**Kick-off: tractor-mounted pendulum fertilizer spreader**

Smallholders, orchards and grassland farms with small tractors want to spread granular fertilizer evenly, in lanes too narrow for a twin-disc machine. We will build them a pendulum spreader, which throws granules from a spout that swings from side to side. Plan on 800 a year.

**Capacity.** At least 350 L level full. Drivers will heap it, so it must carry at least 450 kg over rough ground.

**Size.** Bags are emptied by hand: loading height at most 1,000 mm with the machine on the ground. Width at most 1,600 mm, for gateways. Empty mass at most 150 kg.

**Hitch.** ISO 730, categories 1 and 2 on the same machine. Lower pins are 22 and 28 mm, shoulder spans 683 and 825 mm, mast heights 460 and 610 mm.

**Drive.** Tractor PTO at 540 rpm, at most 5 kW. Our driveline ends in a plain 30 mm bore with an M10 cross bolt.

**Spreading.** About 12 m working width, plus a narrower setting that the driver can select in the field with nothing brought from the workshop. Flow must be adjustable up to 150 kg a minute, return to the same rate after each stop, and shut off from the tractor seat with less than 100 N.

**Duty.** Ten seasons of 100 hours, outdoors, in dust, rain and corrosive fertilizer.

**Cost.** Factory cost at most 1,200 dollars. Where a simpler drive or fewer parts will do the job, take it.

**The works.** We are a farm-machinery maker with metal fabrication, machining and plastics shops. We have no glass-fibre laminating, and our press brake cannot fold deep, narrow channels.

The designer's answer:

**What the load and the swing ask**

A level hopper of about 400 L will be heaped to some 480 L. At 1.09 kg/L that is 523 kg, or 5.1 kN, so I size for this and not for 450 kg. Rough ground I take as twice the weight downward, or half of it sideways.

The spout is the harder case. One swing per PTO turn means nine a second, and 1,000 hours means 32 million swings. Everything that carries the swing must stay below its fatigue limit.

**From a turning shaft to a swinging one**

The PTO shaft is horizontal and the spout swings about an upright axis. A bevel gearbox with a crank and connecting rod would do it, but needs gears, an oil-tight housing and a crank with adjustable stroke. The cost aim rules that out.

I use a spherical linkage. A flywheel carries a slanted seat, and a 20 mm stub in that seat sweeps a cone. The stub belongs to a yoke, which rocks on two trunnions of the pivot. The rocking absorbs the up-and-down part of the sweep; the sideways part swings the pivot. It needs only ball bearings and one needle bearing. In return, all the axes must meet in one point, so their seats are placed within 0.1 mm.

I expect 4.4 kW at the input, which is 78 N m. Two 25 mm driver pins, 100 mm apart, push on rubber blocks in the flywheel: 780 N on 25 x 32 mm is about 1 MPa. The rubber softens the start, and the 270 mm iron flywheel evens out the reversing load.

**Two widths from one drive**

A second spout would be one more part to mould and lose. Instead the stub's seat is an eccentric, at 26 degrees with its bore 2 degrees off. Half a turn changes the cone from 28 to 24 degrees, and the swing from 56 to 48. A sprung hexagonal ring locks it. A flat key, stowed on the frame, reaches it through a plugged hole in the cover.

The 558 mm spout ends 0.66 m from the axis. Its peak speed there is tan 28° x 56.5 rad/s x 0.66 m, about 20 m/s, or 17 m/s on the narrow setting.

**The shaft that takes the swing**

The upright shaft stands in the base on a 6206 above a 6205, with centres 39.5 mm apart and a land between them that holds the shaft both ways. I estimate reversing loads of 8.2 and 6.4 kN. Then 6.4 kN x 39.5 mm is about 250 N m, and a 30 mm shaft sees 95 MPa. The loaded shoulders get a 1 mm radius. The shaft is stainless because it runs up through the granules to the agitator. In 304 its fatigue margin would be only 1.1 to 1.4, used up near 600 rpm, which a tractor at full throttle passes. I take 17-4PH, bought aged to 1,070 MPa. It is about twice as strong, and some 1.5 times is left in fatigue after its greater sensitivity to notches and turning marks.

**A frame to hitch, stand on and shake**

One 60 x 6 mm S355 tube forms both ground rails, both legs and the arch. A frame of straight lengths would need mitred, welded corners where the bending is highest. Loaded, the machine weighs 6.5 kN, at most 0.44 m behind the lower pins: 1.4 kN m per rail, or 114 MPa, and 228 MPa in a jolt. A 4 mm wall would reach 309 MPa, too near the 355 MPa yield at welded lugs. Weld fatigue under repeated jolts has yet to be calculated.

The drive stands on a cross member between the rails. Allowing 250 N m of reversing pitch, each end takes 125 N m of twist. A folded 5 mm channel would see about 90 MPa of shear; a closed 100 x 40 x 5 mm tube sees 4 MPa away from its holes. I take the tube. Two 35 mm access holes at each pair of base bolts leave 30 mm of its lower wall, where the stress must still be worked out.

The flywheel hangs 22 mm below the base, where a hand could reach it. A belly pan of 3 mm steel closes it off from below, 12 mm clear of the rim, and the cross member closes the pan's rear end. A flange that ended under the base would leave a slot up to 33 mm wide on each side, some 70 mm from the rim, so the pan's flange runs out under the cover's skirt. Three M10 screws hold it under the base, two of them in the holes that clamp the casting on the mill.

Separate pins for each hitch category would double the parts. Each lower pin is instead double-ended, and is turned round in its sleeve.

**A light hopper that fertilizer cannot rust**

The hopper needs about 2.4 m² of skin. In 2 mm steel that is 38 kg; in 5.6 mm HDPE it is 13 kg. Steel would take the machine to about 164 kg, over the limit, and would rust. Laminate is closed to this works. The HDPE rim rests on a steel hoop, carried by four 32 x 4 mm struts and by a head plate on the arch.

A hand sweeping down granules could reach the agitator, so a 3 mm stainless grid lies across the hopper. Its openings are 30 mm square and 123 mm above the agitator's fingers; ISO 13857 asks for 120 mm. The loaded plastic hopper may sag by more than the 3 mm to spare: this must be worked out before release, and the fingers shortened if need be. Two flaps, folded up along the side walls, are held by four M10 bolts, so only a tool opens it. A grid over the whole rim would weigh about three times as much.

**Metering in the middle of the dirt**

Three outlets surround the shaft in a fixed stainless plate, about 7,650 mm² in all. Three separate slides would need three linkages; one plate turning 40 degrees below opens them together. A rod with 111 mm of stroke drives it. A nut on the rod's thread meets the cover and sets the rate, so every opening ends at the same place. A spring of about 1.6 kN presses the lever's blade on its bush, and friction holds the lever.

The polypropylene cover also carries the metering plates, which saves a steel bracket.

**How 800 a year are made**

- Tubes are draw-bent, which asks for straight ends and holes clear of the bends. Strut ends are pressed flat.
- Plates are laser-cut. The rear plate is two folded halves welded along the web, because the brake cannot fold the whole channel. Grid and belly pan are folded too; the grid's two ribs and the pan's front corners are welded.
- Base, yoke and pivot are ductile iron castings, and the flywheel is cast iron. They need draft, and stock on the seats that are bored afterwards.
- The hopper is formed from hot sheet: one skin, large radii, draft.
- Cover, bowl, spout and tip loop are injection moulded, with thin, even walls. The spout's thick collar is cored out from behind.

Bearings, the hub's dry bushes, seals, sealing caps, spring pins, screws and grease nipples are bought. Screws that lie in fertilizer are stainless.

**Order of assembly**

Weld and coat the frame. Build the flywheel with its eccentric, lock and buffers. Fit it to the base, then add input shaft, yoke, pivot and trunnions. Build the metering on the cover and lower it over the drive. Bolt the drive to the cross member from below, and screw the belly pan under it. Add lever, struts, hoop, hopper and grid, and last the spout with its gasket, flange and loop.

**Check against the brief**

- Level volume, 350 L: met, about 408 L.
- Carrying 450 kg: to be tested. The struts' flattened ends are the weak place, at an estimated 250 MPa with half the load acting sideways.
- Loading height, 1,000 mm: met, 900 mm at the rim and 908 mm over its bolts.
- Width, 1,600 mm: met, 1,393 mm.
- Empty mass, 150 kg: open, 139 kg calculated without the spout's rail named below.
- Hitch: met, with 21.9 and 27.9 mm pins at both spans and both mast heights.
- Driveline: met, 30 mm shaft with a 10.2 mm cross hole.
- 5 kW: to be tested; 4.4 kW expected.
- 12 m width: to be tested. Narrower setting from the machine's own key: met, 48 degrees of swing instead of 56; its width in metres is to be tested.
- 150 kg a minute and a repeatable rate: to be tested.
- Lever under 100 N from the seat: to be tested; 20 to 30 N estimated, and the reach depends on the tractor.
- 1,000 hours: to be tested, as are paint, zinc and seals in dust, rain and fertilizer. Bearing lives and the fatigue of yoke, stub and spout must be calculated first. The upright shaft has an estimated fatigue margin of 1.6 to 2.1 at 540 rpm. Its load grows with the square of the speed: at 650 rpm, about full throttle, it is 1.45 times as high, and 1.1 to 1.4 is left. At 1,000 rpm it is 3.4 times as high and the shaft would break, so that PTO speed must be forbidden, and only the ban stands against it. That is not enough: a warning plate, which the model lacks, and a driveline coupling that lets go above 650 rpm must be added before release. An overload clutch would not do, as it answers to torque and not to speed.
- 1,200 dollars: not costed. The gearless drive, one-piece frame tube, reversible pins and load-carrying cover serve it.

Some weak spots stay open. The hopper's side walls slope only 35 degrees, to keep the rim low, so the last granules may need sweeping down. Below the grid that takes a stopped tractor, and then a stick or the grid unbolted. If too much stays behind, the walls must be steeper; the rim may still rise 92 mm. The plastic cover may creep and shift the rate a little, which the brief wants unchanged: the creep under the setting nut must be calculated, and a steel stop plate added if it is too much.

Besides the guard against overspeed, one need is missed. The spout's end, at 20 m/s, needs a rail round its sweep, and the model has none. The rail must also keep arms out of the cover's open rear, where they could reach past the pivot to the flywheel. The granules leave at the spout's own height, so the rail's height and distance have still to be worked out: it must keep people off the spout without standing in the stream, and the spreading trials must show that it does not spoil the pattern. It must be added before release. Some 2.5 m of 34 x 3 mm tube, about 6 kg, fits in the 11 kg left under the mass limit.

design.py (build123d, millimetres) builds the pieces and their assembly, and ends with product, the parts list, where each made piece names the folder of its shop programs. Its other words: bodies: what moves as one, the first standing still; joins: how the copies of a body hold; joints: a tree, each at 0 in the pose drawn; after: joints that move first; holds_by: the pair that keeps a setting, or hand, or load; stops: copies that meet at the end of a range; loops: pins that close a linkage; springs: their two ends; order: each copy with the way it comes from, and how far; show: about six seconds of the product at work; along: threaded on before the wire is fixed; carries: the load of its use; yearly: how many are made in a year; spec: the ratings, loads, sizes and flows of such a product; tolerances: datums, sizes and fits that matter, by piece. Part 1 of 3:

FILE: design.py
"""Tractor-mounted pendulum fertilizer spreader. +X points rearward, along the spout."""
from functools import cache
from math import asin, atan, cos, degrees, hypot, radians, sin, tan

from build123d import *


# Frame
TUBE_D, TUBE_WALL, TUBE_BEND = 60, 6, 150
RAIL_Y, RAIL_Z, RAIL_END, KNEE_X = 318, TUBE_D / 2, 248, -367
ARCH_X, ARCH_Y, ARCH_Z = -445, 210, 590  # top of the arch
FRAME_PATH = [(x, side * y, z) for side in (-1, 1) for x, y, z in
              [(RAIL_END, RAIL_Y, RAIL_Z), (KNEE_X, RAIL_Y, RAIL_Z), (ARCH_X, ARCH_Y, ARCH_Z)][::-side]]
VENT_D, VENT_AT, STRUT_VENT = 6, 60, 85  # drain the tubes
FOLD_T, FOLD_R, LUG_T, CHEEK_T, HITCH_T = 5, 5, 8, 8, 15
REAR_W, REAR_H, REAR_TIP, REAR_DEEP, REAR_NOSE, TOW_X, TOW_D = 740, 70, 26, 114, 85, 70, 26
MEMBER_X, MEMBER_W, MEMBER_TOP, MEMBER_L = -102, 100, 54, 2 * (RAIL_Y - 21)
MEMBER_H, MEMBER_WALL, ACCESS_D = 40, 5, 35  # closed below, with holes for the base bolts and their socket
LEG_LEAN, LEG_TILT = atan((KNEE_X - ARCH_X) / (ARCH_Z - RAIL_Z)), atan((RAIL_Y - ARCH_Y) / (ARCH_Z - RAIL_Z))  # forward, and inward
CAT1_D, CAT1_SPAN, CAT1_LINCH, CAT1_MAST, CAT1_TOP = 21.9, 683, 39, 460, 19.5  # ISO 730 category 1: pin, shoulder span, free length, mast height, top link hole
CAT2_D, CAT2_SPAN, CAT2_LINCH, CAT2_MAST, CAT2_TOP = 27.9, 825, 49, 610, 26  # the same for ISO 730 category 2; the pin stands out as far as this span asks
HITCH_Z, HITCH_D, SLEEVE_D, SLEEVE_BORE, SLEEVE_L, SPRING_PIN_AT, LINCH_D, LINCH_END = 160, 35, 45, 35.5, 92, 15, 12, 13
HITCH_X = KNEE_X - (HITCH_Z - RAIL_Z) * tan(LEG_LEAN) - (TUBE_D + SLEEVE_D) / 2 / cos(LEG_LEAN)
TOP_LINK = [(-515, HITCH_Z + CAT1_MAST, CAT1_TOP), (-560, HITCH_Z + CAT2_MAST, CAT2_TOP)]
CHEEK_Y, HEAD_BOLT_Y = 26, 130
KEY_AT, KEY_PIN_Y = (-33, 87), 30  # where the width key hangs on the head plate; a pin beside its screw keeps it from turning
KEY_PIN_AT = (KEY_AT[0], KEY_AT[1] - KEY_PIN_Y)
BUSH_Z, BUSH_W, BUSH_L = 525, 30, 90  # square bar, welded with a flat on the arch

# Struts, hoop and hopper
STRUT_X, STRUT_D, STRUT_WALL, STRUT_BEND, STRUT_LEAN, FLAT_L = 150, 32, 4, 150, 24.5, 36
LUG_BOLT, TAB_BOLT_Z, M10_HOLE, M12_HOLE = 44, 821, 11, 13.5
HOOP_X, HOOP_Y, HOOP_Z, HOOP_W, HOOP_H, HOOP_WALL, HOOP_BEND, HOOP_GAP = 477, 662, 854.4, 25, 40, 3, 155, 1
HOPPER_X = -18  # the top's middle lies ahead of the outlet
RIM_BOLTS = [(HOPPER_X + x, y) for x in (-HOOP_X, HOOP_X) for y in (-335, 335)]
HOPPER_T, HOPPER_R, RIM_Z, RIM_R, LIP_Z, LIP_OUT, LIP_DRAFT, NECK_R = 5.6, 135, 900, 19, 866, 34, 20, 20
HOPPER_CORE = [(0, 386, 6, 6), (HOPPER_X, 722, 296, 481), (HOPPER_X, 1100, 355, 540)]  # x, z, half length and half width, inside the corner radius
STRUT_FOOT = Pos(0, -RAIL_Y, RAIL_Z) * Rot(STRUT_LEAN, 0, 0) * Pos(0, -TUBE_D / 2 - LUG_T - STRUT_WALL, LUG_BOLT)
STRUT_HEAD = Pos(0, -HOOP_Y - HOOP_W / 2 - STRUT_WALL, TAB_BOLT_Z)
KNEE_Z = STRUT_FOOT.position.Z + (STRUT_FOOT.position.Y - STRUT_HEAD.position.Y) / tan(radians(STRUT_LEAN))
STRUT_PATH = [(STRUT_FOOT * Pos(0, 0, -FLAT_L / 2)).position, Vector(0, STRUT_HEAD.position.Y, KNEE_Z), (STRUT_HEAD * Pos(0, 0, FLAT_L / 2)).position]

# Drive
AXIS_Z, SEAT_ANGLE, ECC_ANGLE, POSE = 170, 26, 2, 7
B6010, B6206, B6205, NEEDLE = (50, 80, 16), (30, 62, 16), (25, 52, 15), (20, 26, 18)  # bore, outside, width
BUSH, SEAL = (30, 34, 26), (38, 62, 7)
CORNER_R = 1  # of the ball bearings' rings, and in the upright shaft's loaded shoulders
TIGHT, INNER_TIGHT, NEEDLE_TIGHT, PRESS_TIGHT, ECC_PLAY = 0.01, 0.01, 0.03, 0.04, 0.08  # on diameters: outer rings, inner rings, needle cup, press fits, eccentric
LEAD_IN = 0.8  # chamfer at the mouth of a seat
RING_Z, RING_H, PAD_Z, LEDGE_Z = 57, 20, 80, 120
MOUNTS = [(MEMBER_X + x, y) for x in (-25, 25) for y in (-145, 145)]
POSTS = [(x, side * y) for x, y in ((-262, 178), (-42, 205)) for side in (-1, 1)]
CLAMP_HOLES, CLAMP_D = [(x, side * y) for x, y in ((-185, 146), (-25, 80)) for side in (-1, 1)], 8.5  # hold the casting on the mill
PAN_T, PAN_Y, PAN_Z, PAN_FRONT, PAN_REAR, PAN_THREAD = 3, 115, 20, -253, MEMBER_X - MEMBER_W / 2 - 3, 22
PAN_SCREWS = [*CLAMP_HOLES[:2], (-271, 0)]
BOSS_REAR, BOSS_SEAT, BOSS_FRONT, BOSS_R, RETAINER_PCD = -252, -256, -300, 65, 98
SOCKET_Z, LOWER_Z, UPPER_Z, FLOAT = 30, 42, 81, 0.3
SEAL_Z = UPPER_Z + B6206[2] + FLOAT
SOCKET_TOP = SEAL_Z + SEAL[2]
LAND_D, LAND_Z = 46, LOWER_Z + B6205[2] + FLOAT  # the land between the socket's bearings holds the upright shaft both ways
WHEEL_R, WHEEL_REAR, WHEEL_RIM, WHEEL_WEB, WHEEL_NECK, POCKET_X = 135, -158, -187, -191, -231, -207
POCKET_L, POCKET_W, POCKET_WALL, BUFFER_T, DRIVER_T, DRIVER_W, DRIVER_PINS, DRIVER_PIN_D, DRIVER_PIN_L = 156, 70, 9, 34, 8, 45, 100, 25, 40
DRIVER_X = POCKET_X + BUFFER_T
SHAFT_D, SHAFT_END, HUB_END, ROLL_PIN_X, CROSS_BOLT_X = 30, -385, -307, -318.2, -358
SPACER_L, GROOVE_D, GROOVE_W = 11.8, 47, 2.15  # DIN 471 groove for 50
S_SHOULDER, S_FACE, S_STEP, S_RING, S_TAIL = 196, 231, 243, 250, 256  # along the slanted seat, from the centre
ECC_D, TAIL_D, TAIL_AF, LOCK_AF, LOCK_T, LOCK_TAPER, LOCK_PLAY, CAP_SCREWS = 50, 22, 17, 36, 6, 7, 0.05, 72
KEY_W, KEY_T, KEY_L, KEY_GRIP = 30, 4, 80, 90
YOKE_IN, YOKE_OUT, YOKE_T, EYE_R, EYE_IN, EYE_SEAT, EYE_OUT, NOSE_R, NOSE_END, STUB_L, STUB_END = 100, 130, 22, 41, 96.5, 99.5, 133, 17, 186, 70, 218
EYE_DRAW = 0.1  # each trunnion draws its inner ring in so far, against the spring of the yoke's arms, and takes up the end play
CUP_TOP, HUB_BOTTOM, TRUNNION_Y, SPIGOT_D, SPIGOT_L, PIVOT_PIN_Z, BOWL_SCREW_Y, THROAT_R = 46, -60, 95, 22, 16, -51, 57, 50
POST_THREAD, M8_THREAD, TRUNNION_THREAD, BOWL_THREAD, NIPPLE_THREAD, PULLER_THREAD = 22, 19, 22, 15, 10, 18
FLANGE_X, FLANGE_SLANT, FLANGE_BOLT_Y, FLANGE_L, COLLAR_T, COLLAR_R, COLLAR_FILLET, CLAMP_T, CLAMP_EAR = 95, 30, 74, 69, 10, 58, 1.5, 20, 22
COLLAR_RIBS, COLLAR_RIB, COLLAR_WEB = 24, 2, 3  # the collar is cored out from behind
GASKET_T, GASKET_SET = 4, 3.2  # the flange's feet land on the pivot, and the squeezed gasket keeps the collar pressed against the flange
GASKET, GASKET_HOLE = (130, 114), (96, 84)
FOOT_H = GASKET_SET + COLLAR_T
FLANGE = Plane((0, 0, 0), x_dir=(0, 0, 1), z_dir=(1, 0, 0)).rotated((0, FLANGE_SLANT, 0))

# Spout
SPOUT_L, ROOT_R, TIP_R, SPOUT_WALL = 558, 45, 33, 3.5
LOOP_PIN_X, LOOP_PIN_Y, LOOP_R, LOOP_T, LOOP_H, LOOP_EYE, LOOP_HOLE = SPOUT_L - 115, 41.5, 51, 4, 26, 15.4, 3
WINDOWS = [(36, 26), (69, 30), (110, 32)]  # middle from the pins, length
LOOP_NOSE = 128  # from here the loop's underside rises to its tip
RIB_X = 89  # steadies the loop on the tube

# Cover and metering
COVER_Z, COVER_T, COVER_DRAFT, DECK_Z, TOWER_X, TOWER_Y, TOWER_R = 58, 4, 2.5, 290, -160, 188, 173
HOOD_R, HOOD_FRONT, S_HOOD, ARCH_TOP, PLUG_D = 150, -300, 290, 243, 50
PLUG_AT = Pos(0, 0, AXIS_Z) * Rot(0, SEAT_ANGLE - 90, 0) * Pos(-8, 0, S_HOOD)
DISH_T, DISH_Z, DISH_R, DISH_DRAFT, DISH_BOLT_Y = 2, 262, 121, 20, 160
MOUTH_R = DISH_R + (DECK_Z - DISH_Z) * tan(radians(DISH_DRAFT))
OUTLET_IN, OUTLET_OUT, OUTLET_ANGLE, SHUT_ANGLE, RING_PCD = 50, 105, 35, 40, 44
SHUTTER_T, SHUTTER_R, SHUTTER_Z, RING_D, RING_BORE = 3, 113, DISH_Z - 3.3, 56, 34
AGITATOR_Z, AGITATOR_T, AGITATOR_R, FINGER_H, FLATS_D, FLATS_AF = 278, 6, 104, 45, 24, 19
ROD_D, ROD_Y, ROD_Z, ROD_THREAD, TICKS = 16, -152, SHUTTER_Z + SHUTTER_T / 2, 330, 17
STROKE, PIN_R = -2 * ROD_Y * tan(radians(SHUT_ANGLE / 2)), -ROD_Y / cos(radians(SHUT_ANGLE / 2))
TAB_R, FORK_SPARE = PIN_R + 9, 1.5  # the turning plate's forked tab reaches past the pin's travel both ways
NUT_L, NUT_THREAD, JAM_T, PIN_D, STOP_L = 140, 32, 8, 6, 36
NUT_X = TOWER_X + (ROD_Z - 20 - COVER_Z) * tan(radians(COVER_DRAFT)) - STROKE  # set to full rate, outlets shut
STOP_X = TOWER_X + COVER_T + (ROD_Z - COVER_Z) * tan(radians(COVER_DRAFT)) + PIN_D / 2 + 0.02 + STROKE / 2  # from the rod's rear pin; meets the cover when shut

# Opening lever
BUSH_X = KNEE_X - (BUSH_Z - RAIL_Z) * tan(LEG_LEAN) - (TUBE_D + BUSH_W) / 2 / cos(LEG_LEAN)
BLADE_L = hypot(BUSH_Z - ROD_Z, STROKE / 2)
LEVER_SWING = 2 * degrees(asin(STROKE / 2 / BLADE_L))
LEVER_D, LEVER_BEND, LEVER_SPRING, HANDLE_LEAN, BLADE_T = 16, 32, 48, 60, 6
LEVER_PATH = [(0, -168, 0), (0, 55, 0), (-380 * sin(radians(HANDLE_LEAN)), 55, 380 * cos(radians(HANDLE_LEAN)))]
ROD_L = -BUSH_X
PITCH, RUN_OUT = {6: 1, 8: 1.25, 10: 1.5, 12: 1.75, 16: 2}, 2
UP = (Align.CENTER, Align.CENTER, Align.MIN)


def outline(corners):
    """A face through (x, y) corners; a third number rounds that corner."""
    clockwise = sum(a[0] * b[1] - a[1] * b[0] for a, b in zip(corners, [*corners[1:], corners[0]])) < 0
    with BuildSketch() as sketch:
        with BuildLine():
            Polyline([c[:2] for c in corners][::-1 if clockwise else 1], close=True)
        make_face()
        for x, y, *radius in corners:
            if radius:
                fillet(sketch.vertices().sort_by_distance((x, y, 0))[0], *radius)
    return sketch.sketch


def both_sides(corners):
    """Corners at +y, followed by their mirror images."""
    return corners + [(x, -y, *r) for x, y, *r in corners[::-1]]


def turned(profile):
    """A solid about Z through (radius, height) corners."""
    with BuildPart() as part:
        with BuildSketch(Plane.XZ):
            add(outline(profile))
        revolve(axis=Axis.Z)
    return part.part


def prism(face, z0, z1, draft=0):
    """A face raised from z0 to z1, narrowing by the draft."""
    with BuildPart() as part:
        extrude(face, abs(z1 - z0), dir=(0, 0, 1), taper=draft)
        if z1 < z0:
            mirror(about=Plane.XY, mode=Mode.REPLACE)
    return Pos(0, 0, z0) * part.part


def holes(places, d, z0, z1):
    """Cuts holes along Z in the piece being built; a place is (x, y) or a Location."""
    with Locations(*places), Locations((0, 0, min(z0, z1))):
        Cylinder(d / 2, abs(z1 - z0), align=UP, mode=Mode.SUBTRACT)


def tapped(places, d, top, depth):
    """Cuts blind threads down from top; their drilled holes run on."""
    holes(places, d, top - depth, top)
    holes(places, round(d - PITCH[d] + 0.01, 1), top - depth - RUN_OUT * PITCH[d], top)


def bored(places, d, mouth, floor):
    """Cuts seats with a chamfered mouth."""
    r, out = d / 2, 1 if mouth > floor else -1
    seat = turned([(0, floor), (r, floor), (r, mouth - out * LEAD_IN), (r + LEAD_IN + 1, mouth + out), (0, mouth + out)])
    add([place * seat for place in places], mode=Mode.SUBTRACT)


def grease_holes(places, depth):
    """Cuts M8 threads for nipples, drilled on into the room behind."""
    holes(places, 8, -NIPPLE_THREAD, 0)
    holes(places, 6.8, -depth, 0)


def circle_of(count, pcd, start=0):
    return [(pcd / 2 * cos(a), pcd / 2 * sin(a)) for a in (radians(start + 360 * k / count) for k in range(count))]


def plate(corners, t, bores=()):
    """A flat plate with round holes (x, y, d)."""
    with BuildPart() as part:
        with BuildSketch():
            add(outline(corners))
            for x, y, d in bores:
                with Locations((x, y)):
                    Circle(d / 2, mode=Mode.SUBTRACT)
        extrude(amount=t)
    return part.part


def bent_tube(path, radius, d, wall=0):
    with BuildPart() as part:
        with BuildLine() as centre:
            FilletPolyline(*path, radius=radius)
        with BuildSketch(Plane(path[0], z_dir=Vector(path[1]) - Vector(path[0]))):
            Circle(d / 2)
            if wall:
                Circle(d / 2 - wall, mode=Mode.SUBTRACT)
        sweep(path=centre.wire())
    return part.part


def channel(width, depth, length):
    """A folded channel along Y: its back lies on z = 0, its legs rise."""
    w, t, r = width / 2, FOLD_T, FOLD_R
    with BuildPart() as part:
        with BuildSketch(Plane.XZ):
            add(outline([(-w, depth), (-w, 0, r + t), (w, 0, r + t), (w, depth), (w - t, depth), (w - t, t, r), (t - w, t, r), (t - w, depth)]))
        extrude(amount=length / 2, both=True)
    return part.part


ALONG_X, ALONG_Y, UPRIGHT, FLIP = Rot(0, 90, 0), Rot(-90, 0, 0), Rot(90, 0, 0), Rot(180, 0, 0)


# ---- Frame

def make_frame_tube():
    with BuildPart() as part:
        add(bent_tube(FRAME_PATH, TUBE_BEND, TUBE_D, TUBE_WALL))
        holes([(RAIL_END - VENT_AT, -RAIL_Y)], VENT_D, -1, RAIL_Z)
    return part.part


REAR_EDGE = [(REAR_TIP, REAR_W / 2, 10), (REAR_DEEP, REAR_NOSE, 120)]


def make_rear_plate():
    # One of two like halves, welded along the web: the brake can't fold so deep a channel
    with BuildPart() as part:
        add(ALONG_X * channel(REAR_H, REAR_DEEP + 5, REAR_W))
        add(prism(outline(both_sides([(0, REAR_W / 2), *REAR_EDGE])), 0, REAR_H / 2), mode=Mode.INTERSECT)
        holes([(TOW_X, 0)], TOW_D, 0, REAR_H)
    return part.part


MEMBER_Z, MEMBER_HOLES = MEMBER_TOP - MEMBER_H / 2, [(x - MEMBER_X, y) for x, y in MOUNTS]


def make_cross_member():
    """Rectangular tube, stiff against the drive's pitching. It is notched for the rails and welded all round."""
    with BuildPart() as part:
        with BuildSketch(Plane.XZ), Locations((0, MEMBER_Z)):
            RectangleRounded(MEMBER_W, MEMBER_H, 2 * MEMBER_WALL)
            RectangleRounded(MEMBER_W - 2 * MEMBER_WALL, MEMBER_H - 2 * MEMBER_WALL, MEMBER_WALL, mode=Mode.SUBTRACT)
        extrude(amount=MEMBER_L / 2, both=True)
        holes([Pos(0, y, RAIL_Z) * ALONG_X for y in (-RAIL_Y, RAIL_Y)], TUBE_D, -MEMBER_W, MEMBER_W)
        holes(MEMBER_HOLES, M12_HOLE, MEMBER_Z, MEMBER_TOP)
        holes(MEMBER_HOLES, ACCESS_D, 0, MEMBER_Z)
    return part.part


def make_strut_lug():
    return plate([(-42, -LUG_BOLT - 4, 3), (42, -LUG_BOLT - 4, 3), (26, 18, 6), (-26, 18, 6)], LUG_T, [(0, 0, M10_HOLE)])


def make_hoop_tab():
    top = HOOP_Z - TAB_BOLT_Z
    return plate([(-24, -18, 6), (24, -18, 6), (38, top), (-38, top)], LUG_T, [(0, 0, M10_HOLE)])


HITCH_RISE = (HITCH_Z - RAIL_Z) / cos(LEG_TILT)


def make_hitch_lug():
    """Lies in the plane of the frame's knee, which the sleeve crosses at a slant."""
    top = (ARCH_Z - RAIL_Z) / cos(LEG_TILT)
    leg = offset(outline([(RAIL_END, 0), (KNEE_X, 0, TUBE_BEND), (ARCH_X, top), (RAIL_END, top)]), TUBE_D / 2 + 0.05)
    with BuildPart() as part:
        with BuildSketch():
            add(outline([(-57, -16, 42), (37, -74), (82, -74), (47, 115), (4, 115)]))
            add(Pos(-HITCH_X, -HITCH_RISE) * leg, mode=Mode.SUBTRACT)
            with Locations((25, 0)):  # the sleeve lies against the leg
                SlotCenterToCenter(50, SLEEVE_D / cos(LEG_TILT) + HITCH_T * tan(LEG_TILT) + 0.4, mode=Mode.SUBTRACT)
        extrude(amount=HITCH_T)
    return part.part


SLEEVE = [(SLEEVE_BORE / 2, 0), (SLEEVE_D / 2, 0), (SLEEVE_D / 2, SLEEVE_L), (SLEEVE_BORE / 2, SLEEVE_L)]
SLEEVE_HOLES = [(SPRING_PIN_AT, 8), (SLEEVE_L - SPRING_PIN_AT, 8)]
# The hitch pin is drawn set for category 2. Turned end for end and pinned in the sleeve's outer hole, it gives category 1
CAT2_AT = (CAT1_SPAN - CAT2_SPAN) / 2
HITCH_HOLES = [(CAT2_AT - CAT2_LINCH - LINCH_D / 2, LINCH_D), SLEEVE_HOLES[1], (SLEEVE_L + CAT1_LINCH + LINCH_D / 2, LINCH_D)]
CAT2_END, CAT1_END = HITCH_HOLES[0][0] - LINCH_END, HITCH_HOLES[2][0] + LINCH_END
HITCH_PIN = [(0, CAT2_END), (CAT2_D / 2 - 3, CAT2_END), (CAT2_D / 2, CAT2_END + 4), (CAT2_D / 2, CAT2_AT), (HITCH_D / 2, CAT2_AT),
             (HITCH_D / 2, SLEEVE_L), (CAT1_D / 2, SLEEVE_L), (CAT1_D / 2, CAT1_END - 4), (CAT1_D / 2 - 3, CAT1_END), (0, CAT1_END)]


def cross_drilled(profile, bores):
    """A turned piece with holes (z, d) along Y."""
    with BuildPart() as part:
        add(turned(profile))
        for z, d in bores:
            holes([Pos(0, 0, z) * ALONG_Y], d, -50, 50)
    return part.part


def make_hitch_sleeve():
    return cross_drilled(SLEEVE, SLEEVE_HOLES)


def make_hitch_pin():
    return cross_drilled(HITCH_PIN, HITCH_HOLES)


HEAD_X = HOPPER_X - HOOP_X - HOOP_W / 2 - LUG_T


def make_top_link_cheek():
    with BuildPart() as part:
        add(plate([(-425, 590), (-440, 640, 20), (HEAD_X, 732), (HEAD_X, 805), (-594, 805, 30), (-594, 735, 30), (-535, 600, 40), (-462, 570)], CHEEK_T, TOP_LINK))
        holes([(ARCH_X, ARCH_Z)], TUBE_D, 0, CHEEK_T)
    return part.part


def make_head_plate(drilled=True):
    bores = [(0, y, M10_HOLE) for y in (-HEAD_BOLT_Y, HEAD_BOLT_Y)] + [(*KEY_AT, 6), (*KEY_PIN_AT, PIN_D)] * drilled
    return plate(both_sides([(-85, 45, 8), (-12, HEAD_BOLT_Y + 22, 8), (22, HEAD_BOLT_Y + 22, 8)]), LUG_T, bores)


BUSH_BORE = 16.5


def make_lever_bush():
    with BuildPart() as part:
        Box(BUSH_W, BUSH_W, BUSH_L, align=UP)
        holes([(0, 0)], BUSH_BORE, 0, BUSH_L)
    return part.part

def make_strut():
    # Tube with both ends pressed flat; their corners stay square
    width, blend = 3.14 * (STRUT_D - STRUT_WALL) / 2 + STRUT_WALL, 1.2 * STRUT_D
    ends = [STRUT_FOOT, STRUT_HEAD * FLIP]
    first, last = [(end * Pos(0, 0, FLAT_L / 2 + blend)).position for end in ends]
    with BuildPart() as end:
        with BuildSketch(Plane.XY.offset(FLAT_L / 2)):
            SlotOverall(width, 2 * STRUT_WALL)
        with BuildSketch(Plane.XY.offset(FLAT_L / 2 + blend)):
            Circle(STRUT_D / 2)
        loft()
        with BuildSketch():
            SlotOverall(width, 2 * STRUT_WALL)
        extrude(amount=FLAT_L / 2, both=True)
        holes([ALONG_Y], M10_HOLE, -5, 5)
    with BuildPart() as part:
        add(bent_tube([first, STRUT_PATH[1], last], STRUT_BEND, STRUT_D, STRUT_WALL))
        add([place * end.part for place in ends])
        holes([STRUT_FOOT * Pos(0, 0, STRUT_VENT - FLAT_L / 2) * ALONG_Y], VENT_D, 0, STRUT_D)
    return part.part


HOOP_PATH = [(x, y, HOOP_H / 2) for x, y in both_sides([(-HOOP_X, HOOP_GAP / 2), (-HOOP_X, HOOP_Y), (HOOP_X, HOOP_Y)])]  # the butt seam in front is welded shut, but drawn open


def make_hoop():
    with BuildPart() as part:
        with BuildLine() as centre:
            FilletPolyline(*HOOP_PATH, radius=HOOP_BEND)
        with BuildSketch(Plane(HOOP_PATH[0], x_dir=(1, 0, 0), z_dir=(0, 1, 0))):
            RectangleRounded(HOOP_W, HOOP_H, 2 * HOOP_WALL)
            RectangleRounded(HOOP_W - 2 * HOOP_WALL, HOOP_H - 2 * HOOP_WALL, HOOP_WALL, mode=Mode.SUBTRACT)
        sweep(path=centre.wire())
        holes([(x - HOPPER_X, y) for x, y in RIM_BOLTS], M10_HOLE, 0, HOOP_H)
    return part.part


NECK_Z, NECK_GAP, SPONGE = DECK_Z - 12, 8, 12  # the sponge in the gap to the fixed plate still seals with the neck 4.5 off centre

@cache
def hopper_form(inset, below=0):
    """All that lies inside the hopper's outer skin (inset 0) or its inner skin (inset HOPPER_T)."""
    with BuildPart() as core:
        for x, height, half_length, half_width in HOPPER_CORE:
            with BuildSketch(Plane((x, 0, height))):
                Rectangle(2 * half_length, 2 * half_width)
        loft(ruled=True)
        offset(amount=HOPPER_R - inset, kind=Kind.ARC)
    neck = lambda z: (DISH_R + (z - DISH_Z - DISH_T) * tan(radians(DISH_DRAFT)) - NECK_GAP - inset / cos(radians(DISH_DRAFT)), z)
    with BuildPart() as part:
        add(core.part)
        add(turned([(0, 240), neck(240), neck(420), (0, 420)]))
        fillet(part.edges(Select.NEW), NECK_R + inset)
        split(bisect_by=Plane.XY.offset(NECK_Z - below))
    return part.part


def rim_plan(grow):
    return outline(both_sides([(HOPPER_X + side * (HOOP_X + grow), HOOP_Y + grow, HOOP_BEND + grow) for side in (-1, 1)]))


def rim_form(inset, below=0):
    """The room under the rim's top (inset 0) or under its underside (inset HOPPER_T)."""
    grow = LIP_OUT + 1 - inset / cos(radians(LIP_DRAFT)) + below * tan(radians(LIP_DRAFT))
    with BuildPart() as part:
        with BuildSketch(Plane.XY.offset(LIP_Z - below)):
            add(rim_plan(grow))
        extrude(amount=RIM_Z - inset - LIP_Z + below, taper=LIP_DRAFT)
        fillet(part.edges().group_by(Axis.Z)[-1], RIM_R - inset)
    return part.part


# The grid keeps hands off the agitator: openings of 30 need 120 to its fingers. Its flaps lie on the hopper's flat side walls
GRID_X, GRID_Z, GRID_T, GRID_OPENING, GRID_PITCH, FLAP_X, FLAP_L = -8, 446, 3, 30, 36, 110, 40
SIDE_SLOPE = atan((HOPPER_CORE[1][1] - HOPPER_CORE[0][1]) / (HOPPER_CORE[1][3] - HOPPER_CORE[0][3]))
GRID_EDGE = HOPPER_CORE[0][3] + (GRID_Z - HOPPER_CORE[0][1]) / tan(SIDE_SLOPE) + (HOPPER_R - HOPPER_T) / sin(SIDE_SLOPE)
GRID_FLAPS = [side * Pos(0, GRID_EDGE, GRID_Z) * Rot(degrees(SIDE_SLOPE), 0, 0) for side in (Rot(), Rot(0, 0, 180))]
GRID_BOLTS = [flap * Pos(x, 25, 0) for flap in GRID_FLAPS for x in (-50, 50)]


def make_grid():
    """A plate of square openings with two ribs below."""
    openings = [(GRID_X + GRID_PITCH * i, GRID_PITCH * (j + 0.5)) for i in range(-5, 6) for j in range(-8, 8) if abs(i) < 5 or -8 < j < 7]
    rib = [(-300, GRID_Z + 1), (300, GRID_Z + 1), (262, GRID_Z - 25), (-262, GRID_Z - 25)]
    with BuildPart() as part:
        with BuildSketch(Plane.XY.offset(GRID_Z)):
            add(outline(both_sides([(GRID_X - 222, 308, 95), (GRID_X + 222, 308, 95)])))
            Rectangle(2 * FLAP_X, 2 * GRID_EDGE)
            with Locations(*openings):
                Rectangle(GRID_OPENING, GRID_OPENING, mode=Mode.SUBTRACT)
        extrude(amount=GRID_T)
        add([flap * prism(outline([(-FLAP_X, 0), (FLAP_X, 0), (FLAP_X, FLAP_L, 10), (-FLAP_X, FLAP_L, 10)]), 0, GRID_T) for flap in GRID_FLAPS])
        add([Plane.YZ * prism(outline(rib), x - GRID_T / 2, x + GRID_T / 2) for x in (GRID_X - 2.5 * GRID_PITCH, GRID_X + 2.5 * GRID_PITCH)])
        holes(GRID_BOLTS, M10_HOLE, -1, GRID_T + 1)
    return part.part


def make_hopper():
    with BuildPart() as part:
        add(rim_form(0))
        add(rim_form(HOPPER_T, 1), mode=Mode.SUBTRACT)
        add(hopper_form(0).split(Plane.XY.offset(RIM_Z), Keep.BOTTOM))
        add(hopper_form(HOPPER_T, 1), mode=Mode.SUBTRACT)
        for z, radius in ((RIM_Z, RIM_R), (RIM_Z - HOPPER_T, RIM_R - HOPPER_T)):
            shelf = part.faces().filter_by(Plane.XY).filter_by_position(Axis.Z, z - 0.1, z + 0.1)[0]
            fillet(shelf.inner_wires()[0].edges(), radius)
        add(prism(rim_plan(LIP_OUT), NECK_Z, RIM_Z), mode=Mode.INTERSECT)
        holes(RIM_BOLTS, M10_HOLE, RIM_Z - 2 * HOPPER_T, RIM_Z)
        holes(GRID_BOLTS, M10_HOLE, -HOPPER_T - 2, 2)
    return part.part


# ---- Drive

def base_casting(stock=0):
    with BuildPart() as part:
        with BuildSketch() as ring:
            add(outline(both_sides([(-290, 193, 20), (-245, 193, 20), (-215, 166, 30), (-88, 166, 30), (-56, 219, 12), (-27, 219, 12), (-27, 140, 40), (15, 25)])))
        extrude(amount=RING_H, taper=2)
        add(prism(outline(both_sides([(-253, 125, 25), (-62, 125, 25), (-24, 28, 10)])), RING_H, 0, 2), mode=Mode.SUBTRACT)
    with BuildPart() as whole:
        add(Pos(0, 0, RING_Z) * part.part)
        for x, y in MOUNTS:
            add(Pos(x, y) * turned([(0, MEMBER_TOP - stock), (15, MEMBER_TOP - stock), (16, RING_Z), (15, PAD_Z), (0, PAD_Z)]))
        for x, y in POSTS:
            add(Pos(x, y) * turned([(0, RING_Z), (12.5, RING_Z), (11, LEDGE_Z + stock), (0, LEDGE_Z + stock)]))
        add(turned([(0, SOCKET_Z), (38, SOCKET_Z, 6), (42, RING_Z), (40.5, SOCKET_TOP + stock), (0, SOCKET_TOP + stock)]))
        add(tombstone(BOSS_R, RING_Z, BOSS_FRONT - 2 * stock, BOSS_REAR + 4)
            & side_view([(BOSS_FRONT - 2 * stock, RING_Z), (BOSS_REAR + 4, RING_Z), (BOSS_REAR, AXIS_Z + BOSS_R + 1), (BOSS_FRONT - stock * 0.8, AXIS_Z + BOSS_R + 1)]))
    return whole.part


def tombstone(radius, bottom, x0, x1, draft=3):
    """A bar along X, round over the input axis, whose sides spread down to the bottom."""
    y, z = radius * cos(radians(draft)), AXIS_Z + radius * sin(radians(draft))
    foot = y + (z - bottom) * tan(radians(draft))
    with BuildPart() as part:
        with BuildSketch(Plane.YZ.offset(x0)):
            with BuildLine():
                Polyline((y, z), (foot, bottom), (-foot, bottom), (-y, z))
                ThreePointArc((-y, z), (0, AXIS_Z + radius), (y, z))
            make_face()
        extrude(amount=x1 - x0)
    return part.part


def side_view(corners, half=300):
    """A bar along Y with this outline in X and Z."""
    return UPRIGHT * prism(outline(corners), -half, half)


BOSS_FACE = Pos(BOSS_FRONT, 0, AXIS_Z) * Rot(0, -90, 0)
RETAINER_HOLES = circle_of(4, RETAINER_PCD, 45)
SOCKET_SEATS = [(B6206[1] - TIGHT, SOCKET_TOP, UPPER_Z), (B6205[1] - TIGHT, SOCKET_Z, LAND_Z)]
SOCKET_NIPPLE = Pos(41.8, 0, (LOWER_Z + B6205[2] + UPPER_Z) / 2) * ALONG_X


def make_base():
    with BuildPart() as part:
        add(base_casting())
        holes(MOUNTS, 12, MEMBER_TOP, PAD_Z)
        holes(CLAMP_HOLES[2:], CLAMP_D, RING_Z, PAD_Z)
        holes(PAN_SCREWS[:2], 10, RING_Z, PAD_Z)  # the front clamp holes, tapped M10 after milling
        tapped([Pos(*PAN_SCREWS[2], RING_Z) * FLIP], 10, 0, PAN_THREAD)
        tapped(POSTS, 10, LEDGE_Z, POST_THREAD)
        for seat in SOCKET_SEATS:
            bored([Pos()], *seat)
        holes([(0, 0)], LAND_D, LAND_Z, UPPER_Z)
        grease_holes([SOCKET_NIPPLE], 20)
        bored([BOSS_FACE], B6010[1] - TIGHT, 0, BOSS_FRONT - BOSS_SEAT)
        holes([BOSS_FACE], 72, BOSS_FRONT - BOSS_REAR - 5, 0)
        tapped([BOSS_FACE * Pos(p) for p in RETAINER_HOLES], 8, 0, M8_THREAD)
    return part.part


def make_belly_pan():
    """Closes the flywheel off from below. Its flange runs out under the cover's skirt, the cross member closes its rear end, and small holes drain it."""
    with BuildPart() as part:
        add(prism(outline(both_sides([(PAN_FRONT - 33, 203, 8), (PAN_REAR, 203)])), RING_Z - PAN_T, RING_Z))
        add(prism(outline(both_sides([(PAN_FRONT, PAN_Y), (PAN_REAR, PAN_Y)])), PAN_Z, RING_Z))
        add(prism(outline(both_sides([(PAN_FRONT + PAN_T, PAN_Y - PAN_T), (PAN_REAR + 1, PAN_Y - PAN_T)])), PAN_Z + PAN_T, RING_Z + 1), mode=Mode.SUBTRACT)
        holes(PAN_SCREWS, M10_HOLE, RING_Z - PAN_T, RING_Z)
        holes([(x, y) for x in (-235, -170) for y in (-90, 90)], 8, PAN_Z, PAN_Z + PAN_T)
    return part.part


def make_retainer():
    with BuildPart() as part:
        Cylinder(BOSS_R - 4, FOLD_T, align=UP)
        holes([(0, 0)], 72, 0, FOLD_T)
        holes(RETAINER_HOLES, 9, 0, FOLD_T)
    return part.part


SEAT = Rot(0, SEAT_ANGLE - 90, 0)  # Z runs out along the eccentric's seat, X away from the input axis
HUB_R, HUB_CLIP = (B6010[0] + INNER_TIGHT) / 2, BOSS_SEAT - 2 * B6010[2] - SPACER_L
HUB = [(31, BOSS_SEAT + 4), (28.5, BOSS_SEAT + 4), (28.5, BOSS_SEAT), (HUB_R, BOSS_SEAT), (HUB_R, HUB_END + 0.5), (24.5, HUB_END)]
WHEEL = [(0, WHEEL_WEB), (42, WHEEL_WEB), (109, WHEEL_REAR), (WHEEL_R, WHEEL_REAR), (WHEEL_R, WHEEL_RIM), (45, WHEEL_NECK), (31, WHEEL_NECK), *HUB, (0, HUB_END)]
SHAFT_BORE, CAP_HOLES = BUSH[1] - NEEDLE_TIGHT, [SEAT * Pos(0, y) for y in (-CAP_SCREWS / 2, CAP_SCREWS / 2)]


def wheel_casting(profile, stock=0):
    """The wheel with the raised pad of its slanted seat and the buffers' walled pocket."""
    with BuildPart() as pad:
        with BuildSketch(Plane.YZ.offset(WHEEL_RIM + 6).reverse()):
            with Locations((0, -(S_FACE * sin(radians(SEAT_ANGLE)) - 2))):
                Ellipse(54, 31)
        extrude(amount=60, taper=2)
        split(bisect_by=Plane(SEAT).offset(S_FACE + stock), keep=Keep.BOTTOM)
    with BuildPart() as part:
        add(ALONG_X * turned(profile))
        add(pad.part)
        with BuildSketch(Plane.YZ.offset(DRIVER_X - 2)):
            SlotOverall(POCKET_L + 2 * POCKET_WALL, POCKET_W + 2 * POCKET_WALL)
        extrude(amount=-20, taper=-2)
        with BuildSketch(Plane.YZ.offset(POCKET_X)):
            SlotOverall(POCKET_L, POCKET_W)
        extrude(amount=45, taper=-2, mode=Mode.SUBTRACT)
    return part.part


def make_flywheel():
    with BuildPart() as part:
        add(wheel_casting(WHEEL))
        bored([ALONG_X], SHAFT_BORE, HUB_END, WHEEL_WEB)
        add(ALONG_X * Pos(0, 0, HUB_CLIP - GROOVE_W) * ring(GROOVE_D, 2 * HUB_R + 1, GROOVE_W), mode=Mode.SUBTRACT)
        bored([SEAT], ECC_D, S_FACE, S_SHOULDER)
        holes([SEAT], ECC_D - 6, S_SHOULDER - 12, S_FACE)
        tapped(CAP_HOLES, 8, S_FACE, M8_THREAD)
    return part.part


def make_buffer():
    """One of two blocks of 50 Shore A, which lift out beside the shaft. They are soft enough to leave the swing's ripple to the flywheel."""
    with BuildPart() as part:
        with BuildSketch():
            SlotOverall(POCKET_L, POCKET_W)
        extrude(amount=BUFFER_T, taper=-2)
        split(bisect_by=Plane.YZ.offset(4))
        holes([(0, 0)], 46, 0, BUFFER_T)
        holes([(DRIVER_PINS / 2, 0)], DRIVER_PIN_D, 0, BUFFER_T)
    return part.part


def make_driver():
    with BuildPart() as part:
        with BuildSketch():
            SlotOverall(DRIVER_PINS + DRIVER_W, DRIVER_W)
        extrude(amount=DRIVER_T)
        holes([(0, 0)], 24.2, 0, DRIVER_T)
        holes(circle_of(2, DRIVER_PINS), DRIVER_PIN_D + 0.2, 0, DRIVER_T)
    return part.part


INPUT_SHAFT = [(0, SHAFT_END), (SHAFT_D / 2 - 2, SHAFT_END), (SHAFT_D / 2, SHAFT_END + 2), (SHAFT_D / 2, DRIVER_X), (12, DRIVER_X),
               (12, DRIVER_X + DRIVER_T + 4), (11, DRIVER_X + DRIVER_T + 5), (0, DRIVER_X + DRIVER_T + 5)]
INPUT_HOLES = [(ROLL_PIN_X, 10), (CROSS_BOLT_X, 10.2)]  # the driveline's M10 cross bolt
SPACER = [(25.1, 0), (29, 0), (29, SPACER_L), (25.1, SPACER_L)]


def make_input_shaft():
    return cross_drilled(INPUT_SHAFT, INPUT_HOLES)


def make_spacer():
    return turned(SPACER)


ECC_R, MARK_Y = (ECC_D - ECC_PLAY) / 2, 8
ECCENTRIC = [(0, S_SHOULDER), (ECC_R - 1, S_SHOULDER), (ECC_R, S_SHOULDER + 1), (ECC_R, S_FACE - 0.3), (TAIL_D / 2, S_FACE - 0.3), (TAIL_D / 2, S_TAIL), (0, S_TAIL)]
STUB, S_NEEDLE = Rot(0, ECC_ANGLE, 0), S_SHOULDER + 3
RELIEF_D, S_RELIEF = 23, STUB_END + 1.5  # the stub runs right through the needles
S_GREASE, GREASE_W, GREASE_D = S_FACE - 9, 3, 48  # a cross hole and a groove grease the seat


def make_eccentric():
    with BuildPart() as part:
        add(turned(ECCENTRIC))
        with Locations(*[(x, 0, S_STEP) for x in (-TAIL_AF / 2 - 5, TAIL_AF / 2 + 5)]):
            Box(10, TAIL_D, S_TAIL - S_STEP, align=UP, mode=Mode.SUBTRACT)
        bored([STUB], NEEDLE[1] - NEEDLE_TIGHT, S_SHOULDER, S_NEEDLE + NEEDLE[2])
        holes([STUB], RELIEF_D, S_NEEDLE, S_RELIEF)
        add(Pos(0, 0, S_GREASE - GREASE_W / 2) * ring(GREASE_D, ECC_D, GREASE_W), mode=Mode.SUBTRACT)
        holes([Pos(0, 0, S_GREASE) * ALONG_Y], 2.5, 0, ECC_D)
        holes([(0, MARK_Y)], 3, S_TAIL - 1, S_TAIL)  # a dot that tells which width is set
        holes([(0, 0)], 8, S_TAIL - 10, S_TAIL)
        holes([(0, 0)], 6.8, S_NEEDLE + NEEDLE[2] - 2, S_TAIL)
    return part.part


def flatted(d, across):
    """A circle with two flats."""
    with BuildSketch() as sketch:
        Circle(d / 2)
        Rectangle(across, d, mode=Mode.INTERSECT)
    return sketch.sketch


def hexagon(across, radius):
    return outline([(*p, radius) for p in circle_of(6, across / cos(radians(30)))])


def lock_wedge(height):
    """The tapered hexagon of ring and cap. The spring seats the one in the other without play."""
    return prism(hexagon(LOCK_AF, 3), 0, height, LOCK_TAPER)


LOCK_HOLE = (TAIL_AF + LOCK_PLAY, TAIL_D + 0.3)


def make_lock_ring(stock=0):
    with BuildPart() as part:
        add(lock_wedge(LOCK_T))
        Box(LOCK_HOLE[0] - 2 * stock, LOCK_HOLE[1] - 2 * stock, LOCK_T, align=UP, mode=Mode.SUBTRACT)
        with Locations((0, 0, LOCK_T / 2)):  # the key's slot
            Box(KEY_W + 1, KEY_T + 0.6, LOCK_T, align=UP, mode=Mode.SUBTRACT)
    return part.part


CAP_FLANGE, CAP_STEP, CAP_TOP = 6, S_RING - S_FACE, S_TAIL - S_FACE + 3


def lock_cap_room():
    return turned([(0, 0), (22, 0), (21.4, CAP_STEP), (0, CAP_STEP)]) + Pos(0, 0, CAP_STEP) * Rot(0, 0, 90) * lock_wedge(CAP_TOP - CAP_STEP)


def make_lock_cap():
    """Its foot laps 3 over the eccentric's shoulder, and keeps it in the flywheel."""
    with BuildPart() as part:
        add(prism(outline([(-CAP_SCREWS / 2 - 20, 0, 10), (0, 31.5, 27), (CAP_SCREWS / 2 + 20, 0, 10), (0, -31.5, 27)]), 0, CAP_FLANGE, 2))
        add(turned([(0, 0), (25, 0), (24.4, CAP_STEP + 2), (22.5, CAP_TOP), (0, CAP_TOP)]))
        add(lock_cap_room(), mode=Mode.SUBTRACT)
        holes(circle_of(2, CAP_SCREWS), 9, 0, CAP_FLANGE)
    return part.part


def make_width_key():
    """Its fork straddles the eccentric's tail, pushes the lock ring in and turns it."""
    fork, w = TAIL_AF / 2 + 1, KEY_W / 2
    return plate(both_sides([(25 - KEY_L, fork, 3), (-KEY_L, fork, 0.5), (-KEY_L, w, 0.5), (-11, w, 5), (-11, KEY_GRIP / 2, 9), (11, KEY_GRIP / 2, 9)]), KEY_T,
                 [(0, y, 6.6) for y in (-KEY_PIN_Y, 0, KEY_PIN_Y)])


def yoke_casting(stock=0):
    middle, h = (YOKE_IN + YOKE_OUT) / 2, YOKE_T / 2
    dome = stock * 1.8
    with BuildPart() as part:
        with BuildSketch(Plane.YZ):
            add(outline([(YOKE_IN, 0), (YOKE_IN + 1.5, -h, 6), (YOKE_OUT - 3.5, -h, 6), (YOKE_OUT - 2, 0), (YOKE_OUT - 3.5, h, 6), (YOKE_IN + 1.5, h, 6)]))
        revolve(axis=Axis.Z, revolution_arc=180)
        eye = turned([(0, EYE_IN - 2.5), (EYE_R, EYE_IN + 1.5, 3), (EYE_R, EYE_OUT + stock), (0, EYE_OUT + stock + dome)])
        add([ALONG_Y * eye, UPRIGHT * eye])
        add(Rot(0, -90, 0) * turned([(0, middle), (10, middle), (NOSE_R, NOSE_END - 44), (NOSE_R, NOSE_END + stock), (0, NOSE_END + stock + dome / 2)]))
        web = outline(both_sides([(-112, 55), (-140, 13), (-NOSE_END + 8, 8)]))
        add([prism(web, 0, z, 5) for z in (h - 3, 3 - h)])
    return part.part


EYE_NIPPLES = [Pos(EYE_R, side * (EYE_SEAT + B6206[2] + 4.8), 0) * ALONG_X for side in (-1, 1)]


def make_yoke():
    with BuildPart() as part:
        add(yoke_casting())
        bored([ALONG_Y, UPRIGHT], B6206[1] - TIGHT, EYE_OUT, EYE_SEAT)
        grease_holes(EYE_NIPPLES, 14)
        holes([ALONG_Y], 54, -YOKE_OUT, YOKE_OUT)
        bored([ALONG_X], NEEDLE[0] - PRESS_TIGHT, -NOSE_END, STUB_L - STUB_END)  # the stub is pressed home
    return part.part


TRUNNION_HEAD, SEAT_30, SEAT_25, PIVOT_SEAT = EYE_SEAT + B6206[2] - EYE_DRAW, (B6206[0] + INNER_TIGHT) / 2, (B6205[0] + INNER_TIGHT) / 2, (SHAFT_D + PRESS_TIGHT) / 2

TRUNNION = [(7, TRUNNION_Y - SPIGOT_L + 1), (SPIGOT_D / 2 - 1, TRUNNION_Y - SPIGOT_L + 1), (SPIGOT_D / 2 - 0.01, TRUNNION_Y - SPIGOT_L + 2), (SPIGOT_D / 2 - 0.01, TRUNNION_Y),
            (14, TRUNNION_Y), (SEAT_30, TRUNNION_Y + 1), (SEAT_30, TRUNNION_HEAD), (19, TRUNNION_HEAD), (19, TRUNNION_HEAD + 4), (7, TRUNNION_HEAD + 4)]


def make_trunnion():
    with BuildPart() as part:
        add(turned(TRUNNION))
        holes([(0, 0)], 16, TRUNNION[-1][1] - PULLER_THREAD, TRUNNION[-1][1])  # M16 for a puller
    return part.part


def flange_outline(length, inset=0, shift=0):
    """A rounded diamond with two ears for the spout's bolts."""
    x, y = 1.27 * length, FLANGE_BOLT_Y + 25
    with BuildSketch() as sketch:
        add(outline([(shift + x + 2, 0, 52), (0, y, 16), (shift - x - 2, 0, 52), (0, -y, 16)]))
        if inset:
            offset(amount=-inset)
    return sketch.sketch


FLANGE_AT = Pos(FLANGE_X, 0, 0) * Location(FLANGE)
FLANGE_HOLES, BOWL_HOLES = circle_of(2, 2 * FLANGE_BOLT_Y, 90), circle_of(2, 2 * BOWL_SCREW_Y, 90)


def pivot_casting(stock=0):
    with BuildPart() as part:
        add(turned([(0, HUB_BOTTOM - 1.6 * stock), (24, HUB_BOTTOM - stock), (26, -46), (55, -42, 10), (65 + stock / 8, CUP_TOP + stock), (0, CUP_TOP + 2.5 * stock)]))
        boss = turned([(0, 30), (23, 30), (20, TRUNNION_Y + stock), (0, TRUNNION_Y + stock)])
        add([ALONG_Y * boss, UPRIGHT * boss])
        add((ALONG_X * turned([(0, 0), (45.5, 0), (45.5, 150), (0, 150)])).split(Plane(FLANGE_AT).offset(-5), Keep.BOTTOM))
        roof = ALONG_X * prism(outline([(-1.8 * stock, 0), (-0.6 * stock, 100), (13, 100), (16, 0), (13, -100), (-0.6 * stock, -100)]), -80, 80)
        add(FLANGE_AT * (prism(flange_outline(FLANGE_L), -20, 10) & roof))
        weight = outline([(-76, -28, 14), (-40, -28), (-40, 28), (-76, 28, 14)])  # balances part of the spout
        add([UPRIGHT * prism(weight, 0, y, 4) for y in (-30, 30)])
    return part.part


def pivot_passage(past=0):
    """The way of the granules, from the bowl round the shaft to the spout."""
    with BuildPart() as part:
        add(turned([(0, -24), (22, -24), (25, -36), (45, -36, 8), (THROAT_R, CUP_TOP), (THROAT_R, CUP_TOP + past + 1), (0, CUP_TOP + past + 4)]))
        add(ALONG_X * turned([(0, 27), (30, 27), (38.5, 44), (38.5, 125 + past), (0, 128 + past)]))
    return part.part


def make_pivot():
    with BuildPart() as part:
        add(pivot_casting())
        add(pivot_passage(), mode=Mode.SUBTRACT)
        bored([Pos()], SHAFT_D, HUB_BOTTOM, 0)
        holes([Pos(0, 0, PIVOT_PIN_Z) * ALONG_X], 8, -30, 30)
        holes([ALONG_Y, UPRIGHT], SPIGOT_D, TRUNNION_Y - SPIGOT_L, TRUNNION_Y)
        tapped([ALONG_Y, UPRIGHT], 12, TRUNNION_Y - SPIGOT_L, TRUNNION_THREAD)
        tapped(BOWL_HOLES, 6, CUP_TOP, BOWL_THREAD)
        holes([FLANGE_AT * Pos(p) for p in FLANGE_HOLES], 12, -16, 0)
    return part.part


COLLAR_Z, CLIP_Z, SHAFT_TOP = UPPER_Z + B6206[2], LOWER_Z - 1.3, AGITATOR_Z + 34
UPRIGHT_SHAFT = [(0, LOWER_Z - 6), (11.5, LOWER_Z - 6), (SEAT_25, LOWER_Z - 5), (SEAT_25, CLIP_Z), (11.95, CLIP_Z), (11.95, LOWER_Z), (SEAT_25, LOWER_Z), (SEAT_25, LOWER_Z + B6205[2] + 0.2),
                 (14, LOWER_Z + B6205[2] + 0.2), (14, UPPER_Z - 6), (SEAT_30, UPPER_Z - 1), (SEAT_30, COLLAR_Z, CORNER_R), (17.5, COLLAR_Z), (SEAL[0] / 2, COLLAR_Z + 3.5), (SEAL[0] / 2, AXIS_Z + HUB_BOTTOM),
                 (PIVOT_SEAT, AXIS_Z + HUB_BOTTOM, CORNER_R), (PIVOT_SEAT, AXIS_Z - 23), (14.75, AXIS_Z - 21), (14.75, AGITATOR_Z), (FLATS_D / 2, AGITATOR_Z), (FLATS_D / 2, AGITATOR_Z + AGITATOR_T - 0.5),
                 (8, AGITATOR_Z + AGITATOR_T - 0.5), (8, SHAFT_TOP - 1.5), (6.5, SHAFT_TOP), (0, SHAFT_TOP)]


def make_upright_shaft():
    with BuildPart() as part:
        add(turned(UPRIGHT_SHAFT))
        holes([Pos(0, 0, AXIS_Z + PIVOT_PIN_Z) * ALONG_X], 8, -SHAFT_D, SHAFT_D)  # along the spout; the flats set it in line with the pivot's hole on the press
        with Locations(*[(x, 0, AGITATOR_Z) for x in (-FLATS_AF / 2 - 5, FLATS_AF / 2 + 5)]):
            Box(10, FLATS_D, AGITATOR_T, align=UP, mode=Mode.SUBTRACT)
    return part.part


BOWL = [(THROAT_R - 0.5, 0), (65, 0, 6), (112, 35, 4), (112.2, 39), (109.2, 39), (109.1, 36.6, 1), (64, 3, 3), (THROAT_R - 0.5, 3)]


def make_bowl():
    with BuildPart() as part:
        add(turned(BOWL))
        holes(BOWL_HOLES, 6.6, 0, 3)
    return part.part


# ---- Spout

def spout_cone(inset, x0, x1):
    r = lambda x: ROOT_R - inset + (TIP_R - ROOT_R) * x / SPOUT_L
    return ALONG_X * turned([(0, x0), (r(x0), x0), (r(x1), x1), (0, x1)])

def spout_form():
    """The spout before its bore."""
    with BuildPart() as part:
        add(spout_cone(0, -40, SPOUT_L))
        add((ALONG_X * turned([(0, -50), (COLLAR_R + 1, -50), (COLLAR_R - 1, 50), (0, 50)])).split(FLANGE.offset(COLLAR_T), Keep.BOTTOM))
        fillet(part.edges(Select.NEW), COLLAR_FILLET)
        split(bisect_by=FLANGE)
        for side in (Rot(), FLIP):
            ear = outline([(LOOP_PIN_X - 40, 33.5), (LOOP_PIN_X + 10, 32.5), (LOOP_PIN_X + 5, LOOP_PIN_Y + 4.5, 4), (LOOP_PIN_X - 5, LOOP_PIN_Y + 4.5, 4)])
            for z in (LOOP_EYE / 2 + 0.3, -LOOP_EYE / 2 - 3.3):
                add(side * (prism(ear, z, z + 3)))
    return part.part


def collar_pockets():
    """They leave a web on ribs, between the tube and a rim."""
    slant, step = radians(FLANGE_SLANT), 360 / COLLAR_RIBS
    corners = [(r, r * tan(radians(step / 2)) - COLLAR_RIB / 2, 1) for r in (ROOT_R - 1.2, COLLAR_R - COLLAR_WEB)]
    pocket = Plane.YZ * prism(outline(both_sides(corners)), -6, 16, 1)
    with BuildPart() as part:
        add([Pos(50 * sin(radians(k * step)) * tan(slant), 0, -0.6) * Rot(k * step, 0, 0) * pocket for k in range(COLLAR_RIBS)])
        split(bisect_by=FLANGE.offset(COLLAR_T - COLLAR_WEB), keep=Keep.BOTTOM)
    return part.part


def make_spout():
    with BuildPart() as part:
        add(spout_form())
        add([spout_cone(SPOUT_WALL, -60, SPOUT_L + 1), collar_pockets()], mode=Mode.SUBTRACT)
        holes([(LOOP_PIN_X, y) for y in (-LOOP_PIN_Y, LOOP_PIN_Y)], LOOP_HOLE, -20, 20)
    return part.part


def make_spout_flange(drilled=True):
    """A deep ring that bears on the collar all round, right beside its fillet. Its feet centre the collar."""
    foot = FLANGE_BOLT_Y - COLLAR_R - 0.4
    with BuildPart() as part:
        for height, inset in ((0, 0), (CLAMP_T, 0.9)):
            with BuildSketch(Plane.XY.offset(height)):
                add(flange_outline(FLANGE_L + 7, inset, 10))
        loft(ruled=True)
        for x, y in FLANGE_HOLES:
            add(Pos(x, y) * turned([(0, -FOOT_H), (foot - 0.4, -FOOT_H), (foot, 0), (13.5, CLAMP_EAR), (0, CLAMP_EAR)]))
        for height, low, high, width in ((0, -46.2, 62.4, 93.6), (CLAMP_T, -47.2, 72, 95.4)):
            with BuildSketch(Plane(((low + high) / 2, 0, height))):
                SlotOverall(high - low, width)
        loft(ruled=True, mode=Mode.SUBTRACT)
        if drilled:
            holes(FLANGE_HOLES, M12_HOLE, -FOOT_H, CLAMP_EAR)
    return part.part


def make_spout_gasket():
    """EPDM of 70 Shore A at its free thickness, self-adhesive on the pivot's side."""
    with BuildPart() as part:
        with BuildSketch():
            RectangleRounded(*GASKET, GASKET[1] / 2 - 1)
            SlotOverall(*GASKET_HOLE, mode=Mode.SUBTRACT)
        extrude(amount=GASKET_T)
    return part.part


def loop_form(inset, draft):
    """The upper half of the room inside a face of the loop; draft is how far that face leans in at the top."""
    centre = SPOUT_L - LOOP_PIN_X - 12
    lean = asin((LOOP_R - LOOP_PIN_Y - LOOP_T / 2) / centre)
    with BuildPart() as part:
        for height, r in ((0, LOOP_R - inset), (LOOP_H / 2, LOOP_R - inset - draft)):
            x, y = centre - r * sin(lean), r * cos(lean)
            with BuildSketch(Plane.XY.offset(height)):
                with BuildLine():
                    Polyline((x, y), (0, y - x * tan(lean)), (0, x * tan(lean) - y), (x, -y))
                    ThreePointArc((x, -y), (centre + r, 0), (x, y))
                make_face()
        loft(ruled=True)
    return part.part


def loop_windows():
    """The cores of the windows on the +Y side."""
    return [Pos(x, LOOP_R + 30) * UPRIGHT * prism(outline([(u * length / 2, v * 7, 3) for u, v in ((1, 1), (-1, 1), (-1, -1), (1, -1))]), 0, 55, 1) for x, length in WINDOWS]
